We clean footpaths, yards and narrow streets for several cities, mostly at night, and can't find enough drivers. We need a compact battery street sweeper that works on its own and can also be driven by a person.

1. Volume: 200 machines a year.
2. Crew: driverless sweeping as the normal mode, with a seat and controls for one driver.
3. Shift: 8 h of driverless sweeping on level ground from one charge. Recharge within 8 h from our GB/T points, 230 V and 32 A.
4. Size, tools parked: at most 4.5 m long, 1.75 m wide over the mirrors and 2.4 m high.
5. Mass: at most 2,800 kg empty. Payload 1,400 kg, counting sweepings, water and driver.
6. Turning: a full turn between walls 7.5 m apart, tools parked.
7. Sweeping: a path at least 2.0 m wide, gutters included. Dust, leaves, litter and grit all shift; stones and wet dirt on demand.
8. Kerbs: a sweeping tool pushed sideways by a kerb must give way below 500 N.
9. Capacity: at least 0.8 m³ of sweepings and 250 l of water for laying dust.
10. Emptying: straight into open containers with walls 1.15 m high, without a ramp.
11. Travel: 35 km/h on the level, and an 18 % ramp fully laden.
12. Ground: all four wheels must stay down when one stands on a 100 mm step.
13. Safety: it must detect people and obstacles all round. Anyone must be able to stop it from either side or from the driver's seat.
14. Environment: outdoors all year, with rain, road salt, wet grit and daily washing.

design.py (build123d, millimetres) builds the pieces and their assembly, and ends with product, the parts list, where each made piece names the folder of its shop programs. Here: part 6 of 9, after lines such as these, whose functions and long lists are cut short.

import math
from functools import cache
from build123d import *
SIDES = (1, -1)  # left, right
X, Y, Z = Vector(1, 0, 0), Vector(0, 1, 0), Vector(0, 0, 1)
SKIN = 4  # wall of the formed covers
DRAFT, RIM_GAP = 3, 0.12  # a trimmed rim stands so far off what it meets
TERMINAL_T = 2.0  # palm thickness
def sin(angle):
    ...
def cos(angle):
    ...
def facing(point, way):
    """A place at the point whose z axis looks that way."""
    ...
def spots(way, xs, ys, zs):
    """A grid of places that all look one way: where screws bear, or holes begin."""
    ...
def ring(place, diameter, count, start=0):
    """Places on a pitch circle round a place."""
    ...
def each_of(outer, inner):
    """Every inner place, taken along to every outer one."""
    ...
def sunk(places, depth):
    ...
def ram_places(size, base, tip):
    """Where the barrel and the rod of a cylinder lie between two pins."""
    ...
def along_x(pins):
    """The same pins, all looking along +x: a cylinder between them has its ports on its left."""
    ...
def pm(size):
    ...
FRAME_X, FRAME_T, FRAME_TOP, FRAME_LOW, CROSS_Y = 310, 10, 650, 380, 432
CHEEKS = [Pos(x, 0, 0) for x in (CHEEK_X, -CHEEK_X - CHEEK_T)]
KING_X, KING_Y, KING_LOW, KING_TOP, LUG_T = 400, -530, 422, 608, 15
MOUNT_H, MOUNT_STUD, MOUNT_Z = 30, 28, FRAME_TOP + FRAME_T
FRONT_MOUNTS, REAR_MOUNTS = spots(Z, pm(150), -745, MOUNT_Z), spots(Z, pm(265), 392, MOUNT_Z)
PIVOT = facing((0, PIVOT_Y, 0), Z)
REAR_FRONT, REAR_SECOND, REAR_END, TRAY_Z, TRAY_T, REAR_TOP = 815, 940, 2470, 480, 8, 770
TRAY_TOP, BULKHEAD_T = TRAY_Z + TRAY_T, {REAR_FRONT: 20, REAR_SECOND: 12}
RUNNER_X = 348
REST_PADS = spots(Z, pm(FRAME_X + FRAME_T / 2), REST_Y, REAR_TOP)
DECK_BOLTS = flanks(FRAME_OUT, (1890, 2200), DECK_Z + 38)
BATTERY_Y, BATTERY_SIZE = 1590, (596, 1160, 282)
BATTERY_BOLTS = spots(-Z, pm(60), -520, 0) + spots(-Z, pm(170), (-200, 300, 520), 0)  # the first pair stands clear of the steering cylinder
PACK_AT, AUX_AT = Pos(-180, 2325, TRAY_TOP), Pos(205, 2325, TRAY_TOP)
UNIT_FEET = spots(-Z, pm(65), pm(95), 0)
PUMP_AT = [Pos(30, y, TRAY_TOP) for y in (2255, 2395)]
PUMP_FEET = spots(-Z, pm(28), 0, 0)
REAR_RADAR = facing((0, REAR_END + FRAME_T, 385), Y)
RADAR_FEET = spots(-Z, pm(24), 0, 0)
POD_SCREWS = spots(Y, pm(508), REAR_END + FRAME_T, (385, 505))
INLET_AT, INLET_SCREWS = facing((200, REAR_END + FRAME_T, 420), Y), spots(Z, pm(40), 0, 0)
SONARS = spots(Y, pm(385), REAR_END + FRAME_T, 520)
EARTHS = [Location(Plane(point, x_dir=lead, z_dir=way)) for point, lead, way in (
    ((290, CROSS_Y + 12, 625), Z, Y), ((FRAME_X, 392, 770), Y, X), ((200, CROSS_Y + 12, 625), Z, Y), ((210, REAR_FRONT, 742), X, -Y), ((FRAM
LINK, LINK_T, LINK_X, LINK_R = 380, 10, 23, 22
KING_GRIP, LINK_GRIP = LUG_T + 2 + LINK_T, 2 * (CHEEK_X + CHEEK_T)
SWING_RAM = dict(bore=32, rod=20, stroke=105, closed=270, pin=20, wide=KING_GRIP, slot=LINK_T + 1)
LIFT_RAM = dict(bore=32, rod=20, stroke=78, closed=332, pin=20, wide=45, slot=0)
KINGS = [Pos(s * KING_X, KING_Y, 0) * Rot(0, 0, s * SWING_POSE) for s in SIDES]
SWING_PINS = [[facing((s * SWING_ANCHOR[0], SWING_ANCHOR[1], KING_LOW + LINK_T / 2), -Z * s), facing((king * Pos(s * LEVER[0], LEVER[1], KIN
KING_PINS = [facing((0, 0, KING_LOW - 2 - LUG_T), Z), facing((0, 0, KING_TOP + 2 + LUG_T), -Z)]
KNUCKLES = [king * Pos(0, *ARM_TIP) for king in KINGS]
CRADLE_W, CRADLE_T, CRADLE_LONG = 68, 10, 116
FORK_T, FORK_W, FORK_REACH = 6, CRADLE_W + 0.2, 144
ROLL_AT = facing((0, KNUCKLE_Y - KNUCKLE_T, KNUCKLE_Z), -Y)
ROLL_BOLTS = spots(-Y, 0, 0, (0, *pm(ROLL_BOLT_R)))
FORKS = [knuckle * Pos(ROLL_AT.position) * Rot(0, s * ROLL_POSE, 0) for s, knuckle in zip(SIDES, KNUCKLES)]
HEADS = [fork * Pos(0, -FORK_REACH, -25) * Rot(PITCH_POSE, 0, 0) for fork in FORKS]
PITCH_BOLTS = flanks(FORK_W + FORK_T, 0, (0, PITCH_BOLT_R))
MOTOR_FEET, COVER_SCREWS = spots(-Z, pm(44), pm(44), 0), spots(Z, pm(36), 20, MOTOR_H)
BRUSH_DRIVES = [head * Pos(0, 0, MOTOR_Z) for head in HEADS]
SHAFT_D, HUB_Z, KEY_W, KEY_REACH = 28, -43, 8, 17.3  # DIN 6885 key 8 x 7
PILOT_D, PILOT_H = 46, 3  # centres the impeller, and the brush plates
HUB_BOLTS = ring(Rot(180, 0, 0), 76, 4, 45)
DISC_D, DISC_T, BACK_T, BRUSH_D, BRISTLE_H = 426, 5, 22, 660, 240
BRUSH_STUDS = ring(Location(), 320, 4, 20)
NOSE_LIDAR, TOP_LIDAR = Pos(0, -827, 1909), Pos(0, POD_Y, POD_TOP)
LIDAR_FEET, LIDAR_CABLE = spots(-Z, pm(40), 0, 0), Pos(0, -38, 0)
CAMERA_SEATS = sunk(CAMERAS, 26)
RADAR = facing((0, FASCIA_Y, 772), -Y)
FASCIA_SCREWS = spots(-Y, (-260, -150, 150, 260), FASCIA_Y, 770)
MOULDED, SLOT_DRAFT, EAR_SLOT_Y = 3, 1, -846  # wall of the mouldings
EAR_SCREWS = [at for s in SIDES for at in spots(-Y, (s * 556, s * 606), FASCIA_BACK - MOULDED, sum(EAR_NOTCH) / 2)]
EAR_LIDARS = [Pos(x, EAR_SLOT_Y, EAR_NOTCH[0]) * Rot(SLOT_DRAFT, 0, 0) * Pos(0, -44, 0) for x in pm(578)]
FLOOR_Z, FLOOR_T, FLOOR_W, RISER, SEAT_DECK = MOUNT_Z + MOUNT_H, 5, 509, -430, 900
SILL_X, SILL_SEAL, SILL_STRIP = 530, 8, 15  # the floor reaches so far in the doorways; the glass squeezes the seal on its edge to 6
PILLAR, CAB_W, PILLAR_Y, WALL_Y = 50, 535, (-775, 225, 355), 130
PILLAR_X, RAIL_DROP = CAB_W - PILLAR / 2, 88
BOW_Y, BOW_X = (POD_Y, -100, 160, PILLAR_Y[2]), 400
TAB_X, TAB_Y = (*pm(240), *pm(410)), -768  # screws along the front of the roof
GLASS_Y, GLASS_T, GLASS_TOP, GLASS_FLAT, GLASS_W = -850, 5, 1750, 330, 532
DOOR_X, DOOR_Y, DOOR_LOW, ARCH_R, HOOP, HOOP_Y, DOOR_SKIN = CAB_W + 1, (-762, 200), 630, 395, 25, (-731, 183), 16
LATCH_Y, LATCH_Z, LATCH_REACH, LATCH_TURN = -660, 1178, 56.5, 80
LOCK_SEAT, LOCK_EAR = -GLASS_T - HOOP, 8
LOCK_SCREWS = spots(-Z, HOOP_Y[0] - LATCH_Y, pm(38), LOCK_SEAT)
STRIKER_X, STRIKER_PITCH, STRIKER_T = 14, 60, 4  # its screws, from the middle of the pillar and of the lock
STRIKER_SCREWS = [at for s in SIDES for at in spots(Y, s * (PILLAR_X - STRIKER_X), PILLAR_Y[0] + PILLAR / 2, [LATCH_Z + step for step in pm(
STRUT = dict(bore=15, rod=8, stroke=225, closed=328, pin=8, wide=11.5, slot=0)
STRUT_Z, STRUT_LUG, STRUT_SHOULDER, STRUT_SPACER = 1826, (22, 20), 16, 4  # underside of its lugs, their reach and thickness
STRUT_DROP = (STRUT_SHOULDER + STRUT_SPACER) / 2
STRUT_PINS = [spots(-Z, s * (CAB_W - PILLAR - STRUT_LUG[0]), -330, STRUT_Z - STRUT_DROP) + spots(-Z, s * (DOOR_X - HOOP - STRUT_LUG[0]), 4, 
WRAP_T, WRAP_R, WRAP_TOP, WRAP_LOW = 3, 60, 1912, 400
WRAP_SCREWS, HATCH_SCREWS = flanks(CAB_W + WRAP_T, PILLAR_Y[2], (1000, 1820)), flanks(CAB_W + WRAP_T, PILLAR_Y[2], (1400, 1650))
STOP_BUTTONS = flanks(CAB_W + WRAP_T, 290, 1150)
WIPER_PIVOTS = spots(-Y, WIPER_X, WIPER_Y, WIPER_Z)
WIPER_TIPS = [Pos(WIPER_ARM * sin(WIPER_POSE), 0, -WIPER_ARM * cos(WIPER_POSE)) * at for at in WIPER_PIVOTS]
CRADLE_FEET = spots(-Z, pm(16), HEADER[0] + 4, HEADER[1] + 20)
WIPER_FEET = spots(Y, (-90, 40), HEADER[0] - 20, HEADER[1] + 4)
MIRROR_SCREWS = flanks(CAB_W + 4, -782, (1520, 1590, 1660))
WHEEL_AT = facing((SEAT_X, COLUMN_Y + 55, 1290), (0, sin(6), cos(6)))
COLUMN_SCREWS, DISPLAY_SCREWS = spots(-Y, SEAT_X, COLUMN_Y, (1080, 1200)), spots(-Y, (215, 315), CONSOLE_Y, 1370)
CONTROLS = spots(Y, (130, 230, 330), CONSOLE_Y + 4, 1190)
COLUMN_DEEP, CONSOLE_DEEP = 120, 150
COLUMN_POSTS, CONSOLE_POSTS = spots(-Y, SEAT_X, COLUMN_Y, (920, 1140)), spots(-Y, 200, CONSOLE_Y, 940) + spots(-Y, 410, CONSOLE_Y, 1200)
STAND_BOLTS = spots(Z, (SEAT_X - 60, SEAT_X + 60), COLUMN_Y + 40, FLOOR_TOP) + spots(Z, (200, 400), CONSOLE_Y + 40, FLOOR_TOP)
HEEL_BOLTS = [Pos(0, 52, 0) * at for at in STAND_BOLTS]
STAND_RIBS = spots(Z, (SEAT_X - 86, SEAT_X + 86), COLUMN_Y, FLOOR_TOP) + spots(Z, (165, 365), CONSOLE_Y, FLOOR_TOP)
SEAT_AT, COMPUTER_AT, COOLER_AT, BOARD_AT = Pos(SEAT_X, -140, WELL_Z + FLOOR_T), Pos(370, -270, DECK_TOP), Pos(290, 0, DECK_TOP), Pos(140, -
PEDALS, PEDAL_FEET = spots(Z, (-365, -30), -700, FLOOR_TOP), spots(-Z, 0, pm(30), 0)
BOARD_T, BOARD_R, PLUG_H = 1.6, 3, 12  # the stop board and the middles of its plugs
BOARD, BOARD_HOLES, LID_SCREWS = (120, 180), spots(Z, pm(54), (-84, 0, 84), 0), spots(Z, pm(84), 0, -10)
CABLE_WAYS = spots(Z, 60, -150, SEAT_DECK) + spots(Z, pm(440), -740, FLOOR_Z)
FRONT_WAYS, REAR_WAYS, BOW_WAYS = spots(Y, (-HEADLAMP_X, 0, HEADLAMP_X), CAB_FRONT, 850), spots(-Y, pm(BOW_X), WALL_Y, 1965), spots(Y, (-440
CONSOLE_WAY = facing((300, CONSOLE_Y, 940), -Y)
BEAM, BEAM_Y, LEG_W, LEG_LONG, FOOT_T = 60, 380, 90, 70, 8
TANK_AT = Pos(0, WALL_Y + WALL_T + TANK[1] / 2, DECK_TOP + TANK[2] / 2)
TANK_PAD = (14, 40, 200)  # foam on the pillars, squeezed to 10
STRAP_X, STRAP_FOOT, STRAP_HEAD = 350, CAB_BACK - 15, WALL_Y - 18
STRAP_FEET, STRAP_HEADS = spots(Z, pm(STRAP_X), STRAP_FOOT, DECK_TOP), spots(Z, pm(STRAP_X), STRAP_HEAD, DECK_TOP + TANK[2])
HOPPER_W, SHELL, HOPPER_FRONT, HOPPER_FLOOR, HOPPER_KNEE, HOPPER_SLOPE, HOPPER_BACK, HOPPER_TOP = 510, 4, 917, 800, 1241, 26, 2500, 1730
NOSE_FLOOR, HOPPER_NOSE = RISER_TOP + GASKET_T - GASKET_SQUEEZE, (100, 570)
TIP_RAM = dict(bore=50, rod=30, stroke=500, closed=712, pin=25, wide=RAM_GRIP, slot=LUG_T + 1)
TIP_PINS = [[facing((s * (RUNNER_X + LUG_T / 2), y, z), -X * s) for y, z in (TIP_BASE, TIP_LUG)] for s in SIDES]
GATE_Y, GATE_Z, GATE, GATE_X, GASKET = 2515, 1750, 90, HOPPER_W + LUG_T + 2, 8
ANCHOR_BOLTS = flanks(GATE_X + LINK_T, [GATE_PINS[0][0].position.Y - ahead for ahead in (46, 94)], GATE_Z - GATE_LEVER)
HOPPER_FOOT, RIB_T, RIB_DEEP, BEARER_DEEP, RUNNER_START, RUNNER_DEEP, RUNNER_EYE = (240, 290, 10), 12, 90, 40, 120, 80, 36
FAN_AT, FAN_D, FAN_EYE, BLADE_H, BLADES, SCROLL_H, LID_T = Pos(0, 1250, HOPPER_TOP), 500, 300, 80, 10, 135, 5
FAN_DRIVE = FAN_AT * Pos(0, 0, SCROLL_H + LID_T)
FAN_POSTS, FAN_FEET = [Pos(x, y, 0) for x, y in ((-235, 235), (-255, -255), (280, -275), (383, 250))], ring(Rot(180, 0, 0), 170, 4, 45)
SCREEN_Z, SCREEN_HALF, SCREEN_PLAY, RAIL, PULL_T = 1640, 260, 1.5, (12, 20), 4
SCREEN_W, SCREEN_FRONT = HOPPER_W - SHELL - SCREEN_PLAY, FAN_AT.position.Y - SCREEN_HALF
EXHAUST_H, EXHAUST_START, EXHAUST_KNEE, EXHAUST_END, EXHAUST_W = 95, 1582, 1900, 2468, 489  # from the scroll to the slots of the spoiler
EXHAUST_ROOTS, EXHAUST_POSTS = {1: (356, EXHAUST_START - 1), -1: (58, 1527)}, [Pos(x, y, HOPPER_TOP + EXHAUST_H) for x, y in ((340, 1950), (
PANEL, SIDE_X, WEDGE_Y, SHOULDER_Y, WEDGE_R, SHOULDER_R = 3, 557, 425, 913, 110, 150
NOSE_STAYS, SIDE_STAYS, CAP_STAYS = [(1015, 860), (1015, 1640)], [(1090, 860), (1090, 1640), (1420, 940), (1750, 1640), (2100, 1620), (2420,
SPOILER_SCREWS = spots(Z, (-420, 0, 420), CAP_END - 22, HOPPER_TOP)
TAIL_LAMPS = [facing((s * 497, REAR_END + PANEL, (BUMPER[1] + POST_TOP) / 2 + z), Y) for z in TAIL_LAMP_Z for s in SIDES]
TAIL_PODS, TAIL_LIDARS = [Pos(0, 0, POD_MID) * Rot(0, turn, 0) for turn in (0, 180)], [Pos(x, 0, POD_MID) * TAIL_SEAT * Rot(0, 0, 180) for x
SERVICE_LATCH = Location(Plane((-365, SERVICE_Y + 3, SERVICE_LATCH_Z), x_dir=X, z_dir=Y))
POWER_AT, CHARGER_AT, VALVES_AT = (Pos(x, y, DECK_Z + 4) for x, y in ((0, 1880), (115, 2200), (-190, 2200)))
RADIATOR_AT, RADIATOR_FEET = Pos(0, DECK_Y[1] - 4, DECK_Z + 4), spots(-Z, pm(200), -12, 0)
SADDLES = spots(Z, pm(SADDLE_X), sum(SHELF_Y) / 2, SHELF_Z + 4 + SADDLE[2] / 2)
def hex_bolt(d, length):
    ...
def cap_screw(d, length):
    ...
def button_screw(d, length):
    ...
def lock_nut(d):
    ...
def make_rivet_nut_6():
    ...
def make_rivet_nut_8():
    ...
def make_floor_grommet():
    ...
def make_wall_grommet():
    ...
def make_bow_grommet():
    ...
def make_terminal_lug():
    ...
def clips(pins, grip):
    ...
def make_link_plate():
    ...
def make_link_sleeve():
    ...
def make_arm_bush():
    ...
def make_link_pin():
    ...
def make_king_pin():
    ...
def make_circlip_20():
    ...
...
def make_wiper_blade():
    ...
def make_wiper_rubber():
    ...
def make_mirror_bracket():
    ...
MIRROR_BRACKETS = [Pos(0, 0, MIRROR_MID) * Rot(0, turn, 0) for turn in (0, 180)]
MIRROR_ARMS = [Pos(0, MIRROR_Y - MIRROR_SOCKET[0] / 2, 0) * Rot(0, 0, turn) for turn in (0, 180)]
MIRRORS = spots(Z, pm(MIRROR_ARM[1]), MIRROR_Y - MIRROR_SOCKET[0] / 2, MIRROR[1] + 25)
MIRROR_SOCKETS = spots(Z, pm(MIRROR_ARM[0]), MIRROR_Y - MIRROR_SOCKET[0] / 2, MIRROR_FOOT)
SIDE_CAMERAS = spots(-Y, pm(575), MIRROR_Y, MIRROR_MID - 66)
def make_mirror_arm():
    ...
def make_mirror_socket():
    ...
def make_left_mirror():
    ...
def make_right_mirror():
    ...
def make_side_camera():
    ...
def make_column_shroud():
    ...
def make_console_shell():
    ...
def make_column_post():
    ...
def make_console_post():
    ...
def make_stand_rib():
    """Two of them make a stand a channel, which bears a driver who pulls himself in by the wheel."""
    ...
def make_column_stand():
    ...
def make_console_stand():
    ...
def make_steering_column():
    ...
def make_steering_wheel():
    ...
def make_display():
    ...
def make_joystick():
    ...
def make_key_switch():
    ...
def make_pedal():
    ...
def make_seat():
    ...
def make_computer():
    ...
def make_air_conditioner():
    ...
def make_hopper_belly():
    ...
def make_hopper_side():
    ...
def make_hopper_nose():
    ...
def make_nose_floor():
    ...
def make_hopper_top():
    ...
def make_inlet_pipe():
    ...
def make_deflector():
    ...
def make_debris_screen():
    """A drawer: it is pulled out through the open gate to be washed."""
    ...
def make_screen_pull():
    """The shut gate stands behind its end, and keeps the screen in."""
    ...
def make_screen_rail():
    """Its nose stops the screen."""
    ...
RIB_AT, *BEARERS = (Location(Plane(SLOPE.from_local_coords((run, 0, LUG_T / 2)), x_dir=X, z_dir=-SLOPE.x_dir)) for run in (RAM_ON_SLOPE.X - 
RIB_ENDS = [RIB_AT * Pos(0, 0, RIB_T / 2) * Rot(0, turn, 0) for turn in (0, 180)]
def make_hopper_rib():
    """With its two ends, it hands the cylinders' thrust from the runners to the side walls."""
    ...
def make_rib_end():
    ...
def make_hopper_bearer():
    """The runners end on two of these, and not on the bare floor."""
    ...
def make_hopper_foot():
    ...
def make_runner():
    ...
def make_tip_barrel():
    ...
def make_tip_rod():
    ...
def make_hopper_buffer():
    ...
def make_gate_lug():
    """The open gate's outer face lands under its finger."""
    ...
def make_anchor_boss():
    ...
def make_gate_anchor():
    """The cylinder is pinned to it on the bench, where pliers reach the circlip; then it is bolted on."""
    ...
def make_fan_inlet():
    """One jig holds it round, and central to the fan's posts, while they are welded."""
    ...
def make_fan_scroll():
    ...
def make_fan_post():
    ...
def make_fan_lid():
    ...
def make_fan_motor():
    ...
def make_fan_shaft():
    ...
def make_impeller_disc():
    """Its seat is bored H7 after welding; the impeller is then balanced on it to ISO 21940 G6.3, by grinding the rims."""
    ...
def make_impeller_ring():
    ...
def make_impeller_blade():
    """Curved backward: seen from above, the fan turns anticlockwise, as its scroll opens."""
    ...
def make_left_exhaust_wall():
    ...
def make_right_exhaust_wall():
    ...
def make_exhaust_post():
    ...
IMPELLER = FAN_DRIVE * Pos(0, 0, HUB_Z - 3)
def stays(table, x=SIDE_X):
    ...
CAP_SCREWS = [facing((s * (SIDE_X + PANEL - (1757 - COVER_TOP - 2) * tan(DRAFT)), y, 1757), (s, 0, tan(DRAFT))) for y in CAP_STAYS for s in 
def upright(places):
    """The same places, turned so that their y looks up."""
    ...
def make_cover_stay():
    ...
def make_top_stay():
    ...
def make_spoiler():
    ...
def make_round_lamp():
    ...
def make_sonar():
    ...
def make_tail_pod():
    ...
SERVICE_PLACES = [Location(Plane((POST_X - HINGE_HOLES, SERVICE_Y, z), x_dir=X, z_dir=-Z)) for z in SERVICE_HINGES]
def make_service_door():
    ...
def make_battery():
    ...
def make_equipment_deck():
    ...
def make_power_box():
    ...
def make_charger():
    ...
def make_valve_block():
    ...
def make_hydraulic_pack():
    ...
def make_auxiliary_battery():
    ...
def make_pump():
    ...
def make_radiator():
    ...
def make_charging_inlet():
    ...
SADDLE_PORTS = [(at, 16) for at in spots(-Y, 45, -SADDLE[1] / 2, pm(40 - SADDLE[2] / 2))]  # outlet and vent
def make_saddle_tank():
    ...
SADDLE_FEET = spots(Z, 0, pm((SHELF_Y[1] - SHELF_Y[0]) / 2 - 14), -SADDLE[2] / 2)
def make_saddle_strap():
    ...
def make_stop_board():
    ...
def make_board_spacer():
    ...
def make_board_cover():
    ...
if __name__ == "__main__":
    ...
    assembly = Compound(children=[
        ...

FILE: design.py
        *[at * make_king_pin() for at in each_of([KINGS[0]], KING_PINS)],  # King pin
        *[at * make_circlip_20() for at in clips(each_of([KINGS[0]], KING_PINS), KING_GRIP)],  # Circlip 20
        sunk(SWING_PINS[0], KING_GRIP / 2)[0] * make_king_pin(),  # King pin-3
        sunk(SWING_PINS[0], KING_GRIP / 2)[1] * make_king_pin(),  # King pin-4
        clips(sunk(SWING_PINS[0], KING_GRIP / 2), KING_GRIP)[0] * make_circlip_20(),  # Circlip 20-11
        clips(sunk(SWING_PINS[0], KING_GRIP / 2), KING_GRIP)[1] * make_circlip_20(),  # Circlip 20-12
        # right brush arm
        ram_places(SWING_RAM, *SWING_PINS[1])[0] * make_swing_barrel(),  # Swing barrel-2
        ram_places(SWING_RAM, *SWING_PINS[1])[1] * make_swing_rod(),  # Swing rod-2
        KINGS[1] * Pos(0, 0, KING_LOW + LINK_T / 2) * Rot(0, 180 * 1, 0) * make_king_lever(),  # King lever-2
        *[at * make_king_cheek() for at in each_of([KINGS[1]], CHEEKS)],  # King cheek
        KINGS[1] * Pos(0, 0, KING_TOP - LINK_T / 2) * make_king_plate(),  # King plate-2
        *[at * make_arm_bush() for at in each_of([KINGS[1]], [facing((0, 0, KING_LOW), -Z), Pos(0, 0, KING_TOP)])],  # Arm bush
        link_at(LINKAGES[1], True) * Pos(0, 0, -LINK_X) * make_link_sleeve(),  # Link sleeve-5
        *[at * make_link_plate() for at in each_of([link_at(LINKAGES[1], True)], LINK_PLATES)],  # Link plate
        *[at * make_arm_bush() for at in each_of([link_at(LINKAGES[1], True)], LINK_BUSHES)],  # Arm bush
        ram_places(LIFT_RAM, *LINKAGES[1][::3])[0] * make_lift_barrel(),  # Lift barrel-2
        ram_places(LIFT_RAM, *LINKAGES[1][::3])[1] * make_lift_rod(),  # Lift rod-2
        link_at(LINKAGES[1], False) * Pos(0, 0, -LINK_X) * make_link_sleeve(),  # Link sleeve-6
        *[at * make_link_plate() for at in each_of([link_at(LINKAGES[1], False)], LINK_PLATES)],  # Link plate
        *[at * make_arm_bush() for at in each_of([link_at(LINKAGES[1], False)], LINK_BUSHES)],  # Arm bush
        KNUCKLES[1] * make_knuckle_plate(),  # Knuckle plate-2
        *[at * make_knuckle_cheek() for at in each_of([KNUCKLES[1]], CHEEKS)],  # Knuckle cheek
        *[at * make_link_pin() for at in sunk(LINKAGES[1][:2], LINK_GRIP / 2)],  # Link pin
        *[at * make_link_pin() for at in sunk(LINKAGES[1][2:], LINK_GRIP / 2)],  # Link pin
        *[at * make_circlip_20() for at in clips(sunk(LINKAGES[1][:2], LINK_GRIP / 2), LINK_GRIP)],  # Circlip 20
        *[at * make_circlip_20() for at in clips(sunk(LINKAGES[1][2:], LINK_GRIP / 2), LINK_GRIP)],  # Circlip 20
        FORKS[1] * make_head_fork(),  # Head fork-2
        *[at * make_fork_cheek() for at in each_of([FORKS[1]], spots(Z, (FORK_W, -FORK_W - FORK_T), 0, 0))],  # Fork cheek
        *[at * hex_bolt(10, 16) for at in each_of([KNUCKLES[1] * Pos(ROLL_AT.position) * Pos(0, -FORK_T, 0)], ROLL_BOLTS)],  # Tilt bolt
        BRUSH_DRIVES[1] * make_brush_motor(),  # Brush motor-2
        BRUSH_DRIVES[1] * make_brush_shaft(),  # Brush shaft-2
        HEADS[1] * make_motor_cradle(),  # Motor cradle-2
        *[at * make_cradle_cheek() for at in each_of([HEADS[1]], spots(Z, (CRADLE_W - CRADLE_T, -CRADLE_W), 0, 0))],  # Cradle cheek
        *[at * cap_screw(8, 20) for at in each_of([BRUSH_DRIVES[1]], sunk(MOTOR_FEET, -6))],  # Motor screw
        BRUSH_DRIVES[1] * Pos(0, 0, HUB_Z) * make_keyed_hub(),  # Hub-2
        BRUSH_DRIVES[1] * Pos(0, 0, HUB_Z - PILOT_H - 5) * make_end_washer(),  # End washer-2

        BRUSH_DRIVES[1] * facing((0, 0, HUB_Z - PILOT_H - 5), -Z) * hex_bolt(10, 25),  # End bolt-2
        BRUSH_DRIVES[1] * Pos(0, 0, HUB_Z - DISC_T) * make_brush_plate(),  # Brush plate-2
        *[at * hex_bolt(8, 16) for at in each_of([BRUSH_DRIVES[1] * Pos(0, 0, HUB_Z - DISC_T)], HUB_BOLTS)],  # Hub bolt
        BRUSH_DRIVES[1] * Pos(0, 0, HUB_Z - DISC_T) * make_brush_back(),  # Brush back-2
        BRUSH_DRIVES[1] * Pos(0, 0, HUB_Z - DISC_T) * make_bristles(),  # Bristles-2
        *[at * lock_nut(10) for at in each_of([BRUSH_DRIVES[1] * Pos(0, 0, HUB_Z)], BRUSH_STUDS)],  # Brush nut
        BRUSH_DRIVES[1] * make_motor_cover(),  # Motor cover-2
        BRUSH_DRIVES[1] * make_jet_pipe(),  # Jet pipe-2
        BRUSH_DRIVES[1] * JET_AT * make_water_jet(),  # Water jet-2
        *[at * button_screw(6, 12) for at in each_of([BRUSH_DRIVES[1]], sunk(COVER_SCREWS, -2))],  # Cover screw
        *[at * hex_bolt(10, 16) for at in each_of([HEADS[1]], PITCH_BOLTS)],  # Tilt bolt
        *[at * make_king_pin() for at in each_of([KINGS[1]], KING_PINS)],  # King pin
        *[at * make_circlip_20() for at in clips(each_of([KINGS[1]], KING_PINS), KING_GRIP)],  # Circlip 20
        sunk(SWING_PINS[1], KING_GRIP / 2)[0] * make_king_pin(),  # King pin-7
        sunk(SWING_PINS[1], KING_GRIP / 2)[1] * make_king_pin(),  # King pin-8
        clips(sunk(SWING_PINS[1], KING_GRIP / 2), KING_GRIP)[0] * make_circlip_20(),  # Circlip 20-19
        clips(sunk(SWING_PINS[1], KING_GRIP / 2), KING_GRIP)[1] * make_circlip_20(),  # Circlip 20-20
        # cab
        Location() * make_floor_pan(),  # Floor pan-1
        Location() * make_seat_well(),  # Seat well-1
        Location() * make_well_back(),  # Well back-1
        facing((-FLOOR_W, BEAM_Y, SEAT_DECK - BEAM / 2), X) * make_floor_beam(),  # Floor beam-1
        *[at * make_cab_leg() for at in each_of(sunk(REAR_MOUNTS, -MOUNT_H), spots(Z, (LEG_W / 2 - 6, -LEG_W / 2), 0, 0))],  # Cab leg
        *[at * make_cab_foot() for at in sunk(REAR_MOUNTS, -MOUNT_H)],  # Cab foot
        *[at * make_front_pillar() for at in spots(Z, pm(PILLAR_X), PILLAR_Y[0], FLOOR_Z)],  # Front pillar
        *[at * make_hinge_pillar() for at in spots(Z, pm(PILLAR_X), PILLAR_Y[1], SEAT_DECK)],  # Hinge pillar
        *[at * make_rear_pillar() for at in spots(Z, pm(PILLAR_X), PILLAR_Y[2], SEAT_DECK)],  # Rear pillar
        Location() * make_front_wall(),  # Front wall-1
        *[at * make_fascia_bracket() for at in spots(Z, pm(205), 0, 0)],  # Fascia bracket
        Location() * make_rear_wall(),  # Rear wall-1
        *[at * make_strap_lug() for at in STRAP_HEADS],  # Strap lug
        *[at * make_roof_rail() for at in spots(Z, pm(PILLAR_X), 0, 0)],  # Roof rail
        *[at * make_strut_lug() for at in [lugs[0] for lugs in STRUT_LUGS]],  # Strut lug
        *[at * make_rivet_nut_6() for at in STRIKER_SCREWS],  # Striker nut
        HEADER_AT * make_header(),  # Header-1
        *[Pos(x, 0, 0) * make_roof_tab() for x in TAB_X],  # Roof tab
        *[at * make_rivet_nut_8() for at in sunk(TAB_SCREWS, SKIN + 0.3)],  # Roof nut
        *[at * make_roof_bow() for at in BOWS],  # Roof bow
        Pos(LIDAR_FOOT.position) * make_lidar_post(),  # Lidar post-1
        TOP_LIDAR * Pos(0, 0, -SKIN - 4.3) * make_lidar_plate(),  # Lidar plate-1
        *[at * make_rivet_nut_6() for at in sunk(MIRROR_SCREWS, 4) + sunk(WRAP_SCREWS + HATCH_SCREWS + each_of(hinge_places(1) + hinge_places(-1), FIXED_HOLES), WRAP_T)],  # Rivet nut 6
        *[at * make_rivet_nut_6() for at in sunk(EAR_SCREWS, MOULDED + RIM_GAP) + sunk(FASCIA_SCREWS, SKIN + 0.3) + each_of([BOARD_AT], LID_SCREWS)],  # Rivet nut 6
        *[at * make_rivet_nut_8() for at in STAND_BOLTS + STRAP_FEET + each_of(BOWS, spots(Z, pm(BOW_X), 0, 0))],  # Rivet nut 8
        *[at * make_rivet_nut_8() for at in HEEL_BOLTS],  # Heel nut
        *[at * make_floor_grommet() for at in sunk(CABLE_WAYS, -FLOOR_T)],  # Floor grommet
        *[at * make_wall_grommet() for at in FRONT_WAYS + REAR_WAYS],  # Wall grommet
        *[at * make_bow_grommet() for at in each_of(BOWS[:3], BOW_WAYS[::2]) + [BOWS[3] * BOW_WAYS[1]]],  # Bow grommet
        EARTHS[1] * make_terminal_lug(),  # Earth terminal-5
        EARTHS[1] * Pos(0, 0, TERMINAL_T) * cap_screw(6, 10),  # Earth screw-5
        *[at * make_rubber_mount() for at in FRONT_MOUNTS + REAR_MOUNTS],  # Rubber mount
        *[at * lock_nut(10) for at in sunk(FRONT_MOUNTS, -MOUNT_H - FLOOR_T)],  # Mount nut
        sunk(REAR_MOUNTS, -MOUNT_H - FOOT_T)[0] * lock_nut(10),  # Mount nut-3
        sunk(REAR_MOUNTS, -MOUNT_H - FOOT_T)[1] * lock_nut(10),  # Mount nut-4
        TANK_AT * make_water_tank(),  # Water tank-1
        TANK_AT * TANK_PORTS[0][0] * make_filler_cap(),  # Filler cap-1
        TANK_AT * TANK_PORTS[1][0] * make_tank_outlet(),  # Tank outlet-1
        *[at * make_tank_outlet() for at in [TANK_AT * at for at, _ in TANK_PORTS[2:4]]],  # Tank outlet
        TANK_AT * TANK_PORTS[4][0] * make_tank_overflow(),  # Tank overflow-1
        *[at * make_tank_strap() for at in spots(Z, pm(STRAP_X), 0, 0)],  # Tank strap
        *[at * make_tank_pad() for at in spots(Z, pm(CAB_W - PILLAR - TANK_PAD[0] / 2), PILLAR_Y[1:], 1525)],  # Tank pad
        *[at * hex_bolt(8, 20) for at in sunk(STRAP_FEET, -2)],  # Bracket screw
        *[at * cap_screw(8, 12) for at in sunk(STRAP_HEADS, -2)],  # Radar screw
        COOLER_AT * make_air_conditioner(),  # Air conditioner-1
        COMPUTER_AT * make_computer(),  # Computer-1
        SEAT_AT * make_seat(),  # Seat-1
        *[at * hex_bolt(8, 16) for at in sunk(each_of([SEAT_AT, COMPUTER_AT, COOLER_AT], UNIT_FEET), -FLOOR_T)],  # Unit screw
        *[at * make_board_spacer() for at in each_of([BOARD_AT], BOARD_HOLES)],  # Board spacer
        BOARD_AT * make_stop_board(),  # Stop board-1
        *[at * cap_screw(3, 6) for at in each_of([BOARD_AT], sunk(BOARD_HOLES, -BOARD_T))],  # Board screw
        BOARD_AT * make_board_cover(),  # Board cover-1
        *[at * button_screw(6, 16) for at in each_of([BOARD_AT], sunk(LID_SCREWS, -2))],  # Long cover screw
        Location() * make_column_stand(),  # Column stand-1
        *[at * make_stand_rib() for at in STAND_RIBS],  # Stand rib
        *[at * make_column_post() for at in COLUMN_POSTS],  # Column post
        Location() * make_steering_column(),  # Steering column-1
        WHEEL_AT * make_steering_wheel(),  # Steering wheel-1
        *[at * hex_bolt(8, 16) for at in COLUMN_SCREWS],  # Unit screw
        Pos(0, -RIM_GAP, 0) * make_column_shroud(),  # Column shroud-1
        *[at * button_screw(6, 12) for at in sunk(COLUMN_POSTS, -COLUMN_DEEP - RIM_GAP)],  # Cover screw
        Location() * make_console_stand(),  # Console stand-1
        *[at * make_console_post() for at in CONSOLE_POSTS],  # Console post
        CONSOLE_WAY * make_bow_grommet(),  # Bow grommet-8
        Location() * make_display(),  # Display-1
        *[at * button_screw(6, 12) for at in DISPLAY_SCREWS],  # Cover screw
        CONTROLS[0] * make_joystick(),  # Joystick-1
        CONTROLS[1] * make_key_switch(),  # Key switch-1
        CONTROLS[2] * make_stop_switch(),  # Stop switch-1
        CONTROLS[2] * make_stop_button(),  # Stop button-1
        *[at * make_panel_nut() for at in sunk(CONTROLS, 4)],  # Panel nut
        Pos(0, -RIM_GAP, 0) * make_console_shell(),  # Console shell-1
        *[at * button_screw(6, 12) for at in sunk(CONSOLE_POSTS, -CONSOLE_DEEP - RIM_GAP)],  # Cover screw
        *[at * hex_bolt(8, 20) for at in sunk(STAND_BOLTS, -4)],  # Bracket screw
        *[at * hex_bolt(8, 20) for at in sunk(HEEL_BOLTS, -4)],  # Heel screw
        *[at * make_pedal() for at in PEDALS],  # Pedal
        *[at * hex_bolt(8, 16) for at in sunk(each_of(PEDALS, PEDAL_FEET), -FLOOR_T)],  # Unit screw
        Location() * make_wiper_motor(),  # Wiper motor-1
        WIPER_ARMS[0] * make_wiper_spindle(),  # Wiper spindle-1
        WIPER_ARMS[1] * make_wiper_spindle(),  # Wiper spindle-2
        *[at * cap_screw(6, 50) for at in sunk(WIPER_FEET, -40)],  # Wiper screw
        Location() * make_sensor_carrier(),  # Sensor carrier-1
        Location() * make_notch_liner(),  # Notch liner-1
        NOSE_LIDAR * make_corner_lidar(),  # Corner lidar-1
        NOSE_LIDAR * facing((0, 0, -6), -Z) * button_screw(6, 16),  # Long cover screw-3
        *[at * make_camera() for at in CAMERA_SEATS],  # Camera
        *[at * make_panel_nut() for at in sunk(CAMERA_SEATS, 4)],  # Panel nut
        *[at * cap_screw(6, 55) for at in sunk(CRADLE_FEET, -40)],  # Carrier screw
        *[at * lock_nut(6) for at in [at * Rot(180, 0, 0) for at in sunk(CRADLE_FEET, 4)]],  # Cover nut
        Location() * make_roof_cap(),  # Roof cap-1
        WORK_LAMPS[0] * make_work_lamp(),  # Work lamp-1
        WORK_LAMPS[0] * make_work_lamp_lens(),  # Work lamp lens-1
        WORK_LAMPS[1] * make_work_lamp(),  # Work lamp-2
        WORK_LAMPS[1] * make_work_lamp_lens(),  # Work lamp lens-2
        *[at * make_panel_nut() for at in sunk(WORK_LAMPS, SKIN + 0.05)],  # Panel nut
        *[at * make_rivet_nut_6() for at in sunk(WIPER_NUTS, 0.1)],  # Rivet nut 6
        *[at * button_screw(8, 20) for at in ROOF_SCREWS],  # Roof screw
        TOP_LIDAR * make_top_lidar(),  # Top lidar-1
        *[at * cap_screw(6, 20) for at in each_of([TOP_LIDAR], sunk(LIDAR_FEET, -SKIN - 4.3))],  # Lidar screw
        Location() * make_cab_back(),  # Cab back-1
        STOP_BUTTONS[0] * make_stop_switch(),  # Stop switch-2
        STOP_BUTTONS[0] * make_stop_button(),  # Stop button-2
        sunk(STOP_BUTTONS, WRAP_T)[0] * make_panel_nut(),  # Panel nut-9
        STOP_BUTTONS[1] * make_stop_switch(),  # Stop switch-3
        STOP_BUTTONS[1] * make_stop_button(),  # Stop button-3
        sunk(STOP_BUTTONS, WRAP_T)[1] * make_panel_nut(),  # Panel nut-10
        *[at * make_pillar_cover() for at in spots(Z, (CAB_W + WRAP_T, -CAB_W - WRAP_T - 2), 0, 0)],  # Pillar cover
        *[at * button_screw(6, 16) for at in WRAP_SCREWS],  # Long cover screw
        *[at * button_screw(6, 20) for at in sunk(HATCH_SCREWS, -2)],  # Panel screw
        Location() * make_rear_cap(),  # Rear cap-1
        BEACON_AT * make_beacon_base(),  # Beacon base-1
        BEACON_AT * make_beacon_dome(),  # Beacon dome-1
        ANTENNA_AT * make_antenna(),  # Satellite antenna-1
        *[at * make_door_seal() for at in spots(Z, pm(DOOR_X - HOOP / 2 - 1), 0, 0)],  # Door seal
        *[at * make_sill_seal() for at in spots(Z, pm(SILL_X + SILL_SEAL / 2), 0, 0)],  # Sill seal
        MIRROR_BRACKETS[0] * make_mirror_bracket(),  # Mirror bracket-1
        MIRROR_SOCKETS[0] * make_mirror_socket(),  # Mirror socket-1
        MIRROR_ARMS[0] * make_mirror_arm(),  # Mirror arm-1
        MIRRORS[0] * make_left_mirror(),  # Left mirror-1
        SIDE_CAMERAS[0] * make_side_camera(),  # Side camera-1
        sunk(SIDE_CAMERAS, 4)[0] * Rot(180, 0, 0) * button_screw(6, 12),  # Cover screw-11
        Pos(SIDES[0] * (DOOR_X - HOOP / 2), 0, 0) * make_door_hoop(),  # Door hoop-1
        facing((SIDES[0] * (DOOR_X - HOOP / 2), HOOP_Y[0] + HOOP / 2, BRACE_Z), (0, cos(BRACE_RISE), sin(BRACE_RISE))) * make_door_brace(),  # Door brace-1
        STRUT_LUGS[0][1] * make_strut_lug(),  # Strut lug-3
        *[at * make_rivet_nut_6() for at in each_of(hinge_places(SIDES[0]), sunk(MOVING_HOLES, GLASS_T))],  # Rivet nut 6
        Pos(SIDES[0] * (DOOR_X + GLASS_T / 2), 0, 0) * make_door_glass(),  # Door glass-1
        Pos(SIDES[0] * (DOOR_X + GLASS_T + RIM_GAP), 0, 0) * make_left_door_skin(),  # Left door skin-1
        LATCHES[0] * make_latch_housing(),  # Latch housing-1
        LATCHES[0] * make_latch_handle(),  # Latch handle-1
        sunk(LATCHES, GLASS_T)[0] * make_panel_nut(),  # Panel nut-11
        *[at * make_rivet_nut_8() for at in each_of([LATCHES[0]], LOCK_SCREWS)],  # Door nut
        LATCHES[0] * make_door_lock(),  # Door lock-1
        LATCHES[0] * make_door_bolt(),  # Door bolt-1
        LATCHES[0] * make_inside_handle(),  # Inside handle-1
        *[at * cap_screw(8, 25) for at in each_of([LATCHES[0]], sunk(LOCK_SCREWS, -LOCK_EAR))],  # Door screw
        LATCHES[0] * facing((0, 0, -LATCH_REACH - 5), -Z) * button_screw(5, 10),  # Spindle screw-1
        LATCHES[0] * make_door_striker(),  # Door striker-1
        *[at * button_screw(6, 20) for at in sunk(STRIKER_SCREWS[:2], -STRIKER_T)],  # Striker screw
        WINDOWS[0] * make_window_frame(),  # Window frame-1
        WINDOWS[0] * make_window_pane(),  # Window pane-1
        *[at * make_fixed_leaf() for at in hinge_places(SIDES[0])],  # Fixed leaf
        *[at * make_moving_leaf() for at in hinge_places(SIDES[0])],  # Moving leaf
        *[at * button_screw(6, 25) for at in each_of(hinge_places(SIDES[0]), sunk(FIXED_HOLES, -5))],  # Hinge screw
        *[at * button_screw(6, 25) for at in each_of(hinge_places(SIDES[0]), sunk(MOVING_HOLES, -5))],  # Hinge screw
        ram_places(STRUT, *STRUT_PINS[0])[0] * make_strut_tube(),  # Strut tube-1
        ram_places(STRUT, *STRUT_PINS[0])[1] * make_strut_rod(),  # Strut rod-1
        sunk(STRUT_PINS[0], STRUT_DROP)[0] * make_strut_spacer(),  # Strut spacer-1
        sunk(STRUT_PINS[0], STRUT_DROP)[1] * make_strut_spacer(),  # Strut spacer-2
        sunk(STRUT_PINS[0], STRUT_DROP - STRUT_SHOULDER)[0] * make_strut_screw(),  # Strut screw-1
        sunk(STRUT_PINS[0], STRUT_DROP - STRUT_SHOULDER)[1] * make_strut_screw(),  # Strut screw-2
        MIRROR_BRACKETS[1] * make_mirror_bracket(),  # Mirror bracket-2
        MIRROR_SOCKETS[1] * make_mirror_socket(),  # Mirror socket-2
        MIRROR_ARMS[1] * make_mirror_arm(),  # Mirror arm-2
        MIRRORS[1] * make_right_mirror(),  # Right mirror-1
        SIDE_CAMERAS[1] * make_side_camera(),  # Side camera-2
        sunk(SIDE_CAMERAS, 4)[1] * Rot(180, 0, 0) * button_screw(6, 12),  # Cover screw-12
        Pos(SIDES[1] * (DOOR_X - HOOP / 2), 0, 0) * make_door_hoop(),  # Door hoop-2
        facing((SIDES[1] * (DOOR_X - HOOP / 2), HOOP_Y[0] + HOOP / 2, BRACE_Z), (0, cos(BRACE_RISE), sin(BRACE_RISE))) * make_door_brace(),  # Door brace-2
        STRUT_LUGS[1][1] * make_strut_lug(),  # Strut lug-4
        *[at * make_rivet_nut_6() for at in each_of(hinge_places(SIDES[1]), sunk(MOVING_HOLES, GLASS_T))],  # Rivet nut 6
        Pos(SIDES[1] * (DOOR_X + GLASS_T / 2), 0, 0) * make_door_glass(),  # Door glass-2
        Pos(SIDES[1] * (DOOR_X + GLASS_T + RIM_GAP), 0, 0) * make_right_door_skin(),  # Right door skin-1
        LATCHES[1] * make_latch_housing(),  # Latch housing-2
        LATCHES[1] * make_latch_handle(),  # Latch handle-2
        sunk(LATCHES, GLASS_T)[1] * make_panel_nut(),  # Panel nut-12
        *[at * make_rivet_nut_8() for at in each_of([LATCHES[1]], LOCK_SCREWS)],  # Door nut
        LATCHES[1] * make_door_lock(),  # Door lock-2
        LATCHES[1] * make_door_bolt(),  # Door bolt-2
        LATCHES[1] * make_inside_handle(),  # Inside handle-2
        *[at * cap_screw(8, 25) for at in each_of([LATCHES[1]], sunk(LOCK_SCREWS, -LOCK_EAR))],  # Door screw
        LATCHES[1] * facing((0, 0, -LATCH_REACH - 5), -Z) * button_screw(5, 10),  # Spindle screw-2
        LATCHES[1] * make_door_striker(),  # Door striker-2
        *[at * button_screw(6, 20) for at in sunk(STRIKER_SCREWS[2:], -STRIKER_T)],  # Striker screw
        WINDOWS[1] * make_window_frame(),  # Window frame-2
        WINDOWS[1] * make_window_pane(),  # Window pane-2
        *[at * make_fixed_leaf() for at in hinge_places(SIDES[1])],  # Fixed leaf
        *[at * make_moving_leaf() for at in hinge_places(SIDES[1])],  # Moving leaf
        *[at * button_screw(6, 25) for at in each_of(hinge_places(SIDES[1]), sunk(FIXED_HOLES, -5))],  # Hinge screw
        *[at * button_screw(6, 25) for at in each_of(hinge_places(SIDES[1]), sunk(MOVING_HOLES, -5))],  # Hinge screw
        ram_places(STRUT, *STRUT_PINS[1])[0] * make_strut_tube(),  # Strut tube-2
        ram_places(STRUT, *STRUT_PINS[1])[1] * make_strut_rod(),  # Strut rod-2
        sunk(STRUT_PINS[1], STRUT_DROP)[0] * make_strut_spacer(),  # Strut spacer-3
        sunk(STRUT_PINS[1], STRUT_DROP)[1] * make_strut_spacer(),  # Strut spacer-4
        sunk(STRUT_PINS[1], STRUT_DROP - STRUT_SHOULDER)[0] * make_strut_screw(),  # Strut screw-3
        sunk(STRUT_PINS[1], STRUT_DROP - STRUT_SHOULDER)[1] * make_strut_screw(),  # Strut screw-4
        *[at * button_screw(6, 20) for at in MIRROR_SCREWS],  # Panel screw
        Location() * make_windscreen(),  # Windscreen-1
        Location() * make_screen_surround(),  # Screen surround-1
        Location() * make_fascia(),  # Fascia-1
        HEADLAMPS[0] * make_headlamp(),  # Headlamp-1
        HEADLAMPS[0] * make_headlamp_ring(),  # Headlamp ring-1
        HEADLAMPS[1] * make_headlamp(),  # Headlamp-2
        HEADLAMPS[1] * make_headlamp_ring(),  # Headlamp ring-2
        *[at * make_panel_nut() for at in sunk(HEADLAMPS, SKIN)],  # Panel nut
        *[at * make_front_indicator() for at in INDICATORS],  # Front indicator
        *[at * make_running_lamp() for at in RUNNING_LAMPS],  # Running lamp
        *[at * make_panel_nut() for at in sunk(INDICATORS + RUNNING_LAMPS, SKIN + 0.09)],  # Lamp nut
        RADAR * make_radar(),  # Radar-1
        *[at * cap_screw(8, 12) for at in each_of([RADAR], sunk(RADAR_FEET, -SKIN))],  # Radar screw
        RADAR * make_radar_surround(),  # Radar surround-1
        *[at * button_screw(6, 20) for at in FASCIA_SCREWS],  # Panel screw
        Location() * make_left_ear(),  # Left ear-1
        Location() * make_right_ear(),  # Right ear-1
        *[at * button_screw(6, 16) for at in EAR_SCREWS],  # Long cover screw
        *[at * make_corner_lidar() for at in EAR_LIDARS],  # Corner lidar
        *[at * button_screw(6, 12) for at in each_of(EAR_LIDARS, [facing((0, 0, -MOULDED), -Z)])],  # Cover screw
        Location() * make_wiper_blade(),  # Wiper blade-1
        Location() * make_wiper_rubber(),  # Wiper rubber-1
        WIPER_ARMS[0] * make_wiper_arm(),  # Wiper arm-1
        WIPER_ARMS[1] * make_wiper_arm(),  # Wiper arm-2
        sunk(WIPER_PIVOTS, -3)[0] * button_screw(5, 10),  # Spindle screw-3
        sunk(WIPER_PIVOTS, -3)[1] * button_screw(5, 10),  # Spindle screw-4
        *[at * button_screw(5, 10) for at in sunk(WIPER_TIPS, -3.3)],  # Spindle screw
        Location() * make_wiper_cover(),  # Wiper cover-1
        *[at * button_screw(6, 35) for at in sunk(WIPER_NUTS, -WIPER_BOSS)],  # Wiper cover screw
        *[at * lock_nut(10) for at in [at * Rot(180, 0, 0) for at in sunk(REAR_MOUNTS, FRAME_T)]],  # Mount nut
        sunk(FRONT_MOUNTS, FRAME_T)[0] * Rot(180, 0, 0) * lock_nut(10),  # Mount nut-7
        sunk(FRONT_MOUNTS, FRAME_T)[1] * Rot(180, 0, 0) * lock_nut(10),  # Mount nut-8
        # units on the rear frame
        Pos(0, BATTERY_Y, TRAY_TOP) * make_battery(),  # Battery-1
        *[at * hex_bolt(12, 25) for at in each_of([Pos(0, BATTERY_Y, TRAY_Z)], BATTERY_BOLTS)],  # Battery bolt
        PACK_AT * make_hydraulic_pack(),  # Hydraulic pack-1
        PUMP_AT[0] * make_pump(),  # Water pump-1
        PUMP_AT[1] * make_pump(),  # Coolant pump-1
        *[at * hex_bolt(6, 16) for at in sunk(each_of(PUMP_AT, PUMP_FEET), -TRAY_T)],  # Pump screw
        Location() * make_equipment_deck(),  # Equipment deck-1
        *[at * make_rivet_nut_8() for at in sunk(DECK_BOLTS, FRAME_T + 0.2)],  # Rivet nut 8
        POWER_AT * make_power_box(),  # Power box-1
        CHARGER_AT * make_charger(),  # Charger-1
        VALVES_AT * make_valve_block(),  # Valve block-1
        RADIATOR_AT * make_radiator(),  # Radiator-1
        *[at * hex_bolt(8, 16) for at in sunk(each_of([POWER_AT, CHARGER_AT, VALVES_AT], UNIT_FEET) + each_of([RADIATOR_AT], RADIATOR_FEET), -4)],  # Unit screw
        *[at * hex_bolt(8, 30) for at in DECK_BOLTS],  # Deck screw
        AUX_AT * make_auxiliary_battery(),  # Auxiliary battery-1
        *[at * cap_screw(8, 20) for at in sunk(each_of([PACK_AT, AUX_AT], UNIT_FEET), -TRAY_T)],  # Keeper screw
        *[at * make_hopper_buffer() for at in REST_PADS],  # Hopper buffer
        SADDLES[0] * make_saddle_tank(),  # Saddle tank-1
        *[at * make_tank_outlet() for at in [SADDLES[0] * at for at, _ in SADDLE_PORTS]],  # Tank outlet
        SADDLES[0] * make_saddle_strap(),  # Saddle strap-1
        *[at * hex_bolt(8, 20) for at in each_of([SADDLES[0]], sunk(SADDLE_FEET, -2))],  # Bracket screw
        SADDLES[1] * make_saddle_tank(),  # Saddle tank-2
        *[at * make_tank_outlet() for at in [SADDLES[1] * at for at, _ in SADDLE_PORTS]],  # Tank outlet
        SADDLES[1] * make_saddle_strap(),  # Saddle strap-2
        *[at * hex_bolt(8, 20) for at in each_of([SADDLES[1]], sunk(SADDLE_FEET, -2))],  # Bracket screw
        REAR_RADAR * make_radar(),  # Radar-2
        *[at * cap_screw(8, 20) for at in each_of([REAR_RADAR], sunk(RADAR_FEET, -FRAME_T))],  # Keeper screw
        INLET_AT * make_charging_inlet(),  # Charging inlet-1
        *[at * button_screw(6, 12) for at in each_of([INLET_AT], sunk(INLET_SCREWS, -6))],  # Cover screw
        *[at * make_sonar() for at in SONARS],  # Sonar
        *[at * make_round_lamp() for at in TAIL_LAMPS[:2] + TAIL_LAMPS[6:]],  # Tail lamp
        *[at * make_round_lamp() for at in TAIL_LAMPS[2:4]],  # Reversing lamp
        *[at * make_round_lamp() for at in TAIL_LAMPS[4:6]],  # Indicator
        *[at * make_panel_nut() for at in sunk(SONARS, FRAME_T) + sunk(TAIL_LAMPS, PANEL)],  # Panel nut
        *[at * make_tail_pod() for at in TAIL_PODS],  # Tail pod
        *[at * button_screw(6, 12) for at in sunk(POD_SCREWS, -MOULDED)],  # Cover screw
        *[at * make_corner_lidar() for at in TAIL_LIDARS],  # Corner lidar
        *[at * button_screw(6, 12) for at in each_of(TAIL_LIDARS, [facing((0, 0, -MOULDED), -Z)])],  # Cover screw
        Location() * make_service_door(),  # Service door-1
        SERVICE_LATCH * make_latch_housing(),  # Latch housing-3

        SERVICE_LATCH * make_latch_handle(),  # Latch handle-3
        SERVICE_LATCH * Pos(0, 0, -3) * make_panel_nut(),  # Panel nut-25
        *[at * make_fixed_leaf() for at in SERVICE_PLACES],  # Fixed leaf
        *[at * make_moving_leaf() for at in SERVICE_PLACES],  # Moving leaf
        *[at * button_screw(6, 16) for at in each_of(SERVICE_PLACES, sunk(MOVING_HOLES, -5))],  # Long cover screw
        *[at * lock_nut(6) for at in [at * Rot(180, 0, 0) for at in each_of(SERVICE_PLACES, sunk(MOVING_HOLES, 3))]],  # Cover nut
        *[at * button_screw(6, 20) for at in each_of(SERVICE_PLACES, sunk(FIXED_HOLES, -5))],  # Panel screw
        SERVICE_LATCH * make_latch_tongue(),  # Latch tongue-1
        SERVICE_LATCH * facing((0, 0, -LATCH_REACH - 5), -Z) * button_screw(5, 10),  # Spindle screw-7
        # hopper
        ram_places(TIP_RAM, *along_x(TIP_PINS[0]))[0] * make_tip_barrel(),  # Tip barrel-1
        ram_places(TIP_RAM, *along_x(TIP_PINS[0]))[1] * make_tip_rod(),  # Tip rod-1
        ram_places(TIP_RAM, *along_x(TIP_PINS[1]))[0] * make_tip_barrel(),  # Tip barrel-2
        ram_places(TIP_RAM, *along_x(TIP_PINS[1]))[1] * make_tip_rod(),  # Tip rod-2
        Location() * make_hopper_belly(),  # Hopper belly-1
        *[at * make_hopper_side() for at in spots(Z, (HOPPER_W - SHELL, -HOPPER_W), 0, 0)],  # Hopper side
        Location() * make_nose_floor(),  # Nose floor-1
        Location() * make_hopper_nose(),  # Hopper nose-1
        PIVOT * Pos(0, 0, NOSE_FLOOR + SHELL) * make_inlet_pipe(),  # Inlet pipe-1
        Location() * make_deflector(),  # Deflector-1
        *[at * make_screen_rail() for at in spots(Z, pm(HOPPER_W - SHELL - RAIL[0] / 2), 0, 0)],  # Screen rail
        Location() * make_debris_screen(),  # Debris screen-1
        *[at * make_screen_pull() for at in spots(Z, pm(SCREEN_W - PULL_T), 0, 0)],  # Screen pull
        Location() * make_hopper_top(),  # Hopper top-1
        *[at * make_runner() for at in spots(Z, pm(RUNNER_X + LUG_T / 2), 0, 0)],  # Runner
        RIB_AT * make_hopper_rib(),  # Hopper rib-1
        *[at * make_rib_end() for at in RIB_ENDS],  # Rib end
        *[at * make_hopper_bearer() for at in BEARERS],  # Hopper bearer
        *[at * make_hopper_foot() for at in spots(Z, pm(HOPPER_W - SHELL - HOPPER_FOOT[0] / 2), (HOPPER_FRONT + HOPPER_KNEE) / 2, HOPPER_FLOOR)],  # Hopper foot
        *[at * make_gate_lug() for at in spots(Z, pm(HOPPER_W + LUG_T / 2), 0, 0)],  # Gate lug
        *[at * make_anchor_boss() for at in sunk(ANCHOR_BOLTS, GATE_X + LINK_T - HOPPER_W)],  # Anchor boss
        *[at * make_gate_anchor() for at in spots(Z, pm(GATE_X + LINK_T / 2), 0, 0)],  # Gate anchor
        *[at * hex_bolt(12, 25) for at in ANCHOR_BOLTS],  # Anchor bolt
        *[at * make_cover_stay() for at in upright(stays(NOSE_STAYS + SIDE_STAYS))],  # Cover stay
        *[at * make_top_stay() for at in [Pos(0, y, 0) * Rot(0, 0, turn) for y in CAP_STAYS for turn in (0, 180)]],  # Top stay
        FAN_AT * make_fan_inlet(),  # Fan inlet-1
        FAN_AT * make_fan_scroll(),  # Fan scroll-1
        *[at * make_fan_post() for at in each_of([FAN_AT], FAN_POSTS)],  # Fan post
        Location() * make_left_exhaust_wall(),  # Left exhaust wall-1
        Location() * make_right_exhaust_wall(),  # Right exhaust wall-1
        *[at * make_exhaust_post() for at in sunk(EXHAUST_POSTS, EXHAUST_H)],  # Exhaust post
        *[at * make_rivet_nut_6() for at in stays(NOSE_STAYS + SIDE_STAYS) + sunk(CAP_SCREWS, SKIN + 0.3)],  # Rivet nut 6
        EARTHS[5] * make_terminal_lug(),  # Earth terminal-6
        EARTHS[5] * Pos(0, 0, TERMINAL_T) * cap_screw(6, 10),  # Earth screw-6
        FAN_DRIVE * make_fan_motor(),  # Fan motor-1
        FAN_DRIVE * make_fan_shaft(),  # Fan shaft-1
        FAN_DRIVE * make_fan_lid(),  # Fan lid-1
        *[at * hex_bolt(8, 16) for at in each_of([FAN_DRIVE], sunk(FAN_FEET, -LID_T))],  # Unit screw
        FAN_DRIVE * Pos(0, 0, HUB_Z) * make_keyed_hub(),  # Hub-3
        FAN_DRIVE * Pos(0, 0, HUB_Z - PILOT_H - 5) * make_end_washer(),  # End washer-3
        FAN_DRIVE * facing((0, 0, HUB_Z - PILOT_H - 5), -Z) * hex_bolt(10, 25),  # End bolt-3
        IMPELLER * make_impeller_disc(),  # Impeller disc-1
        *[at * make_impeller_blade() for at in ring(IMPELLER * Pos(0, 0, -BLADE_H), 0, BLADES)],  # Impeller blade
        IMPELLER * Pos(0, 0, -BLADE_H - 2) * make_impeller_ring(),  # Impeller ring-1
        *[at * hex_bolt(8, 16) for at in each_of([IMPELLER], HUB_BOLTS)],  # Hub bolt
        *[at * hex_bolt(8, 16) for at in each_of([FAN_DRIVE], FAN_POSTS)],  # Unit screw
        Location() * make_spoiler(),  # Spoiler-1
        *[at * button_screw(6, 16) for at in sunk(SPOILER_SCREWS, -3)],  # Long cover screw
        *[at * lock_nut(6) for at in [facing(at.position - Z * SHELL, -Z) for at in SPOILER_SCREWS]],  # Cover nut
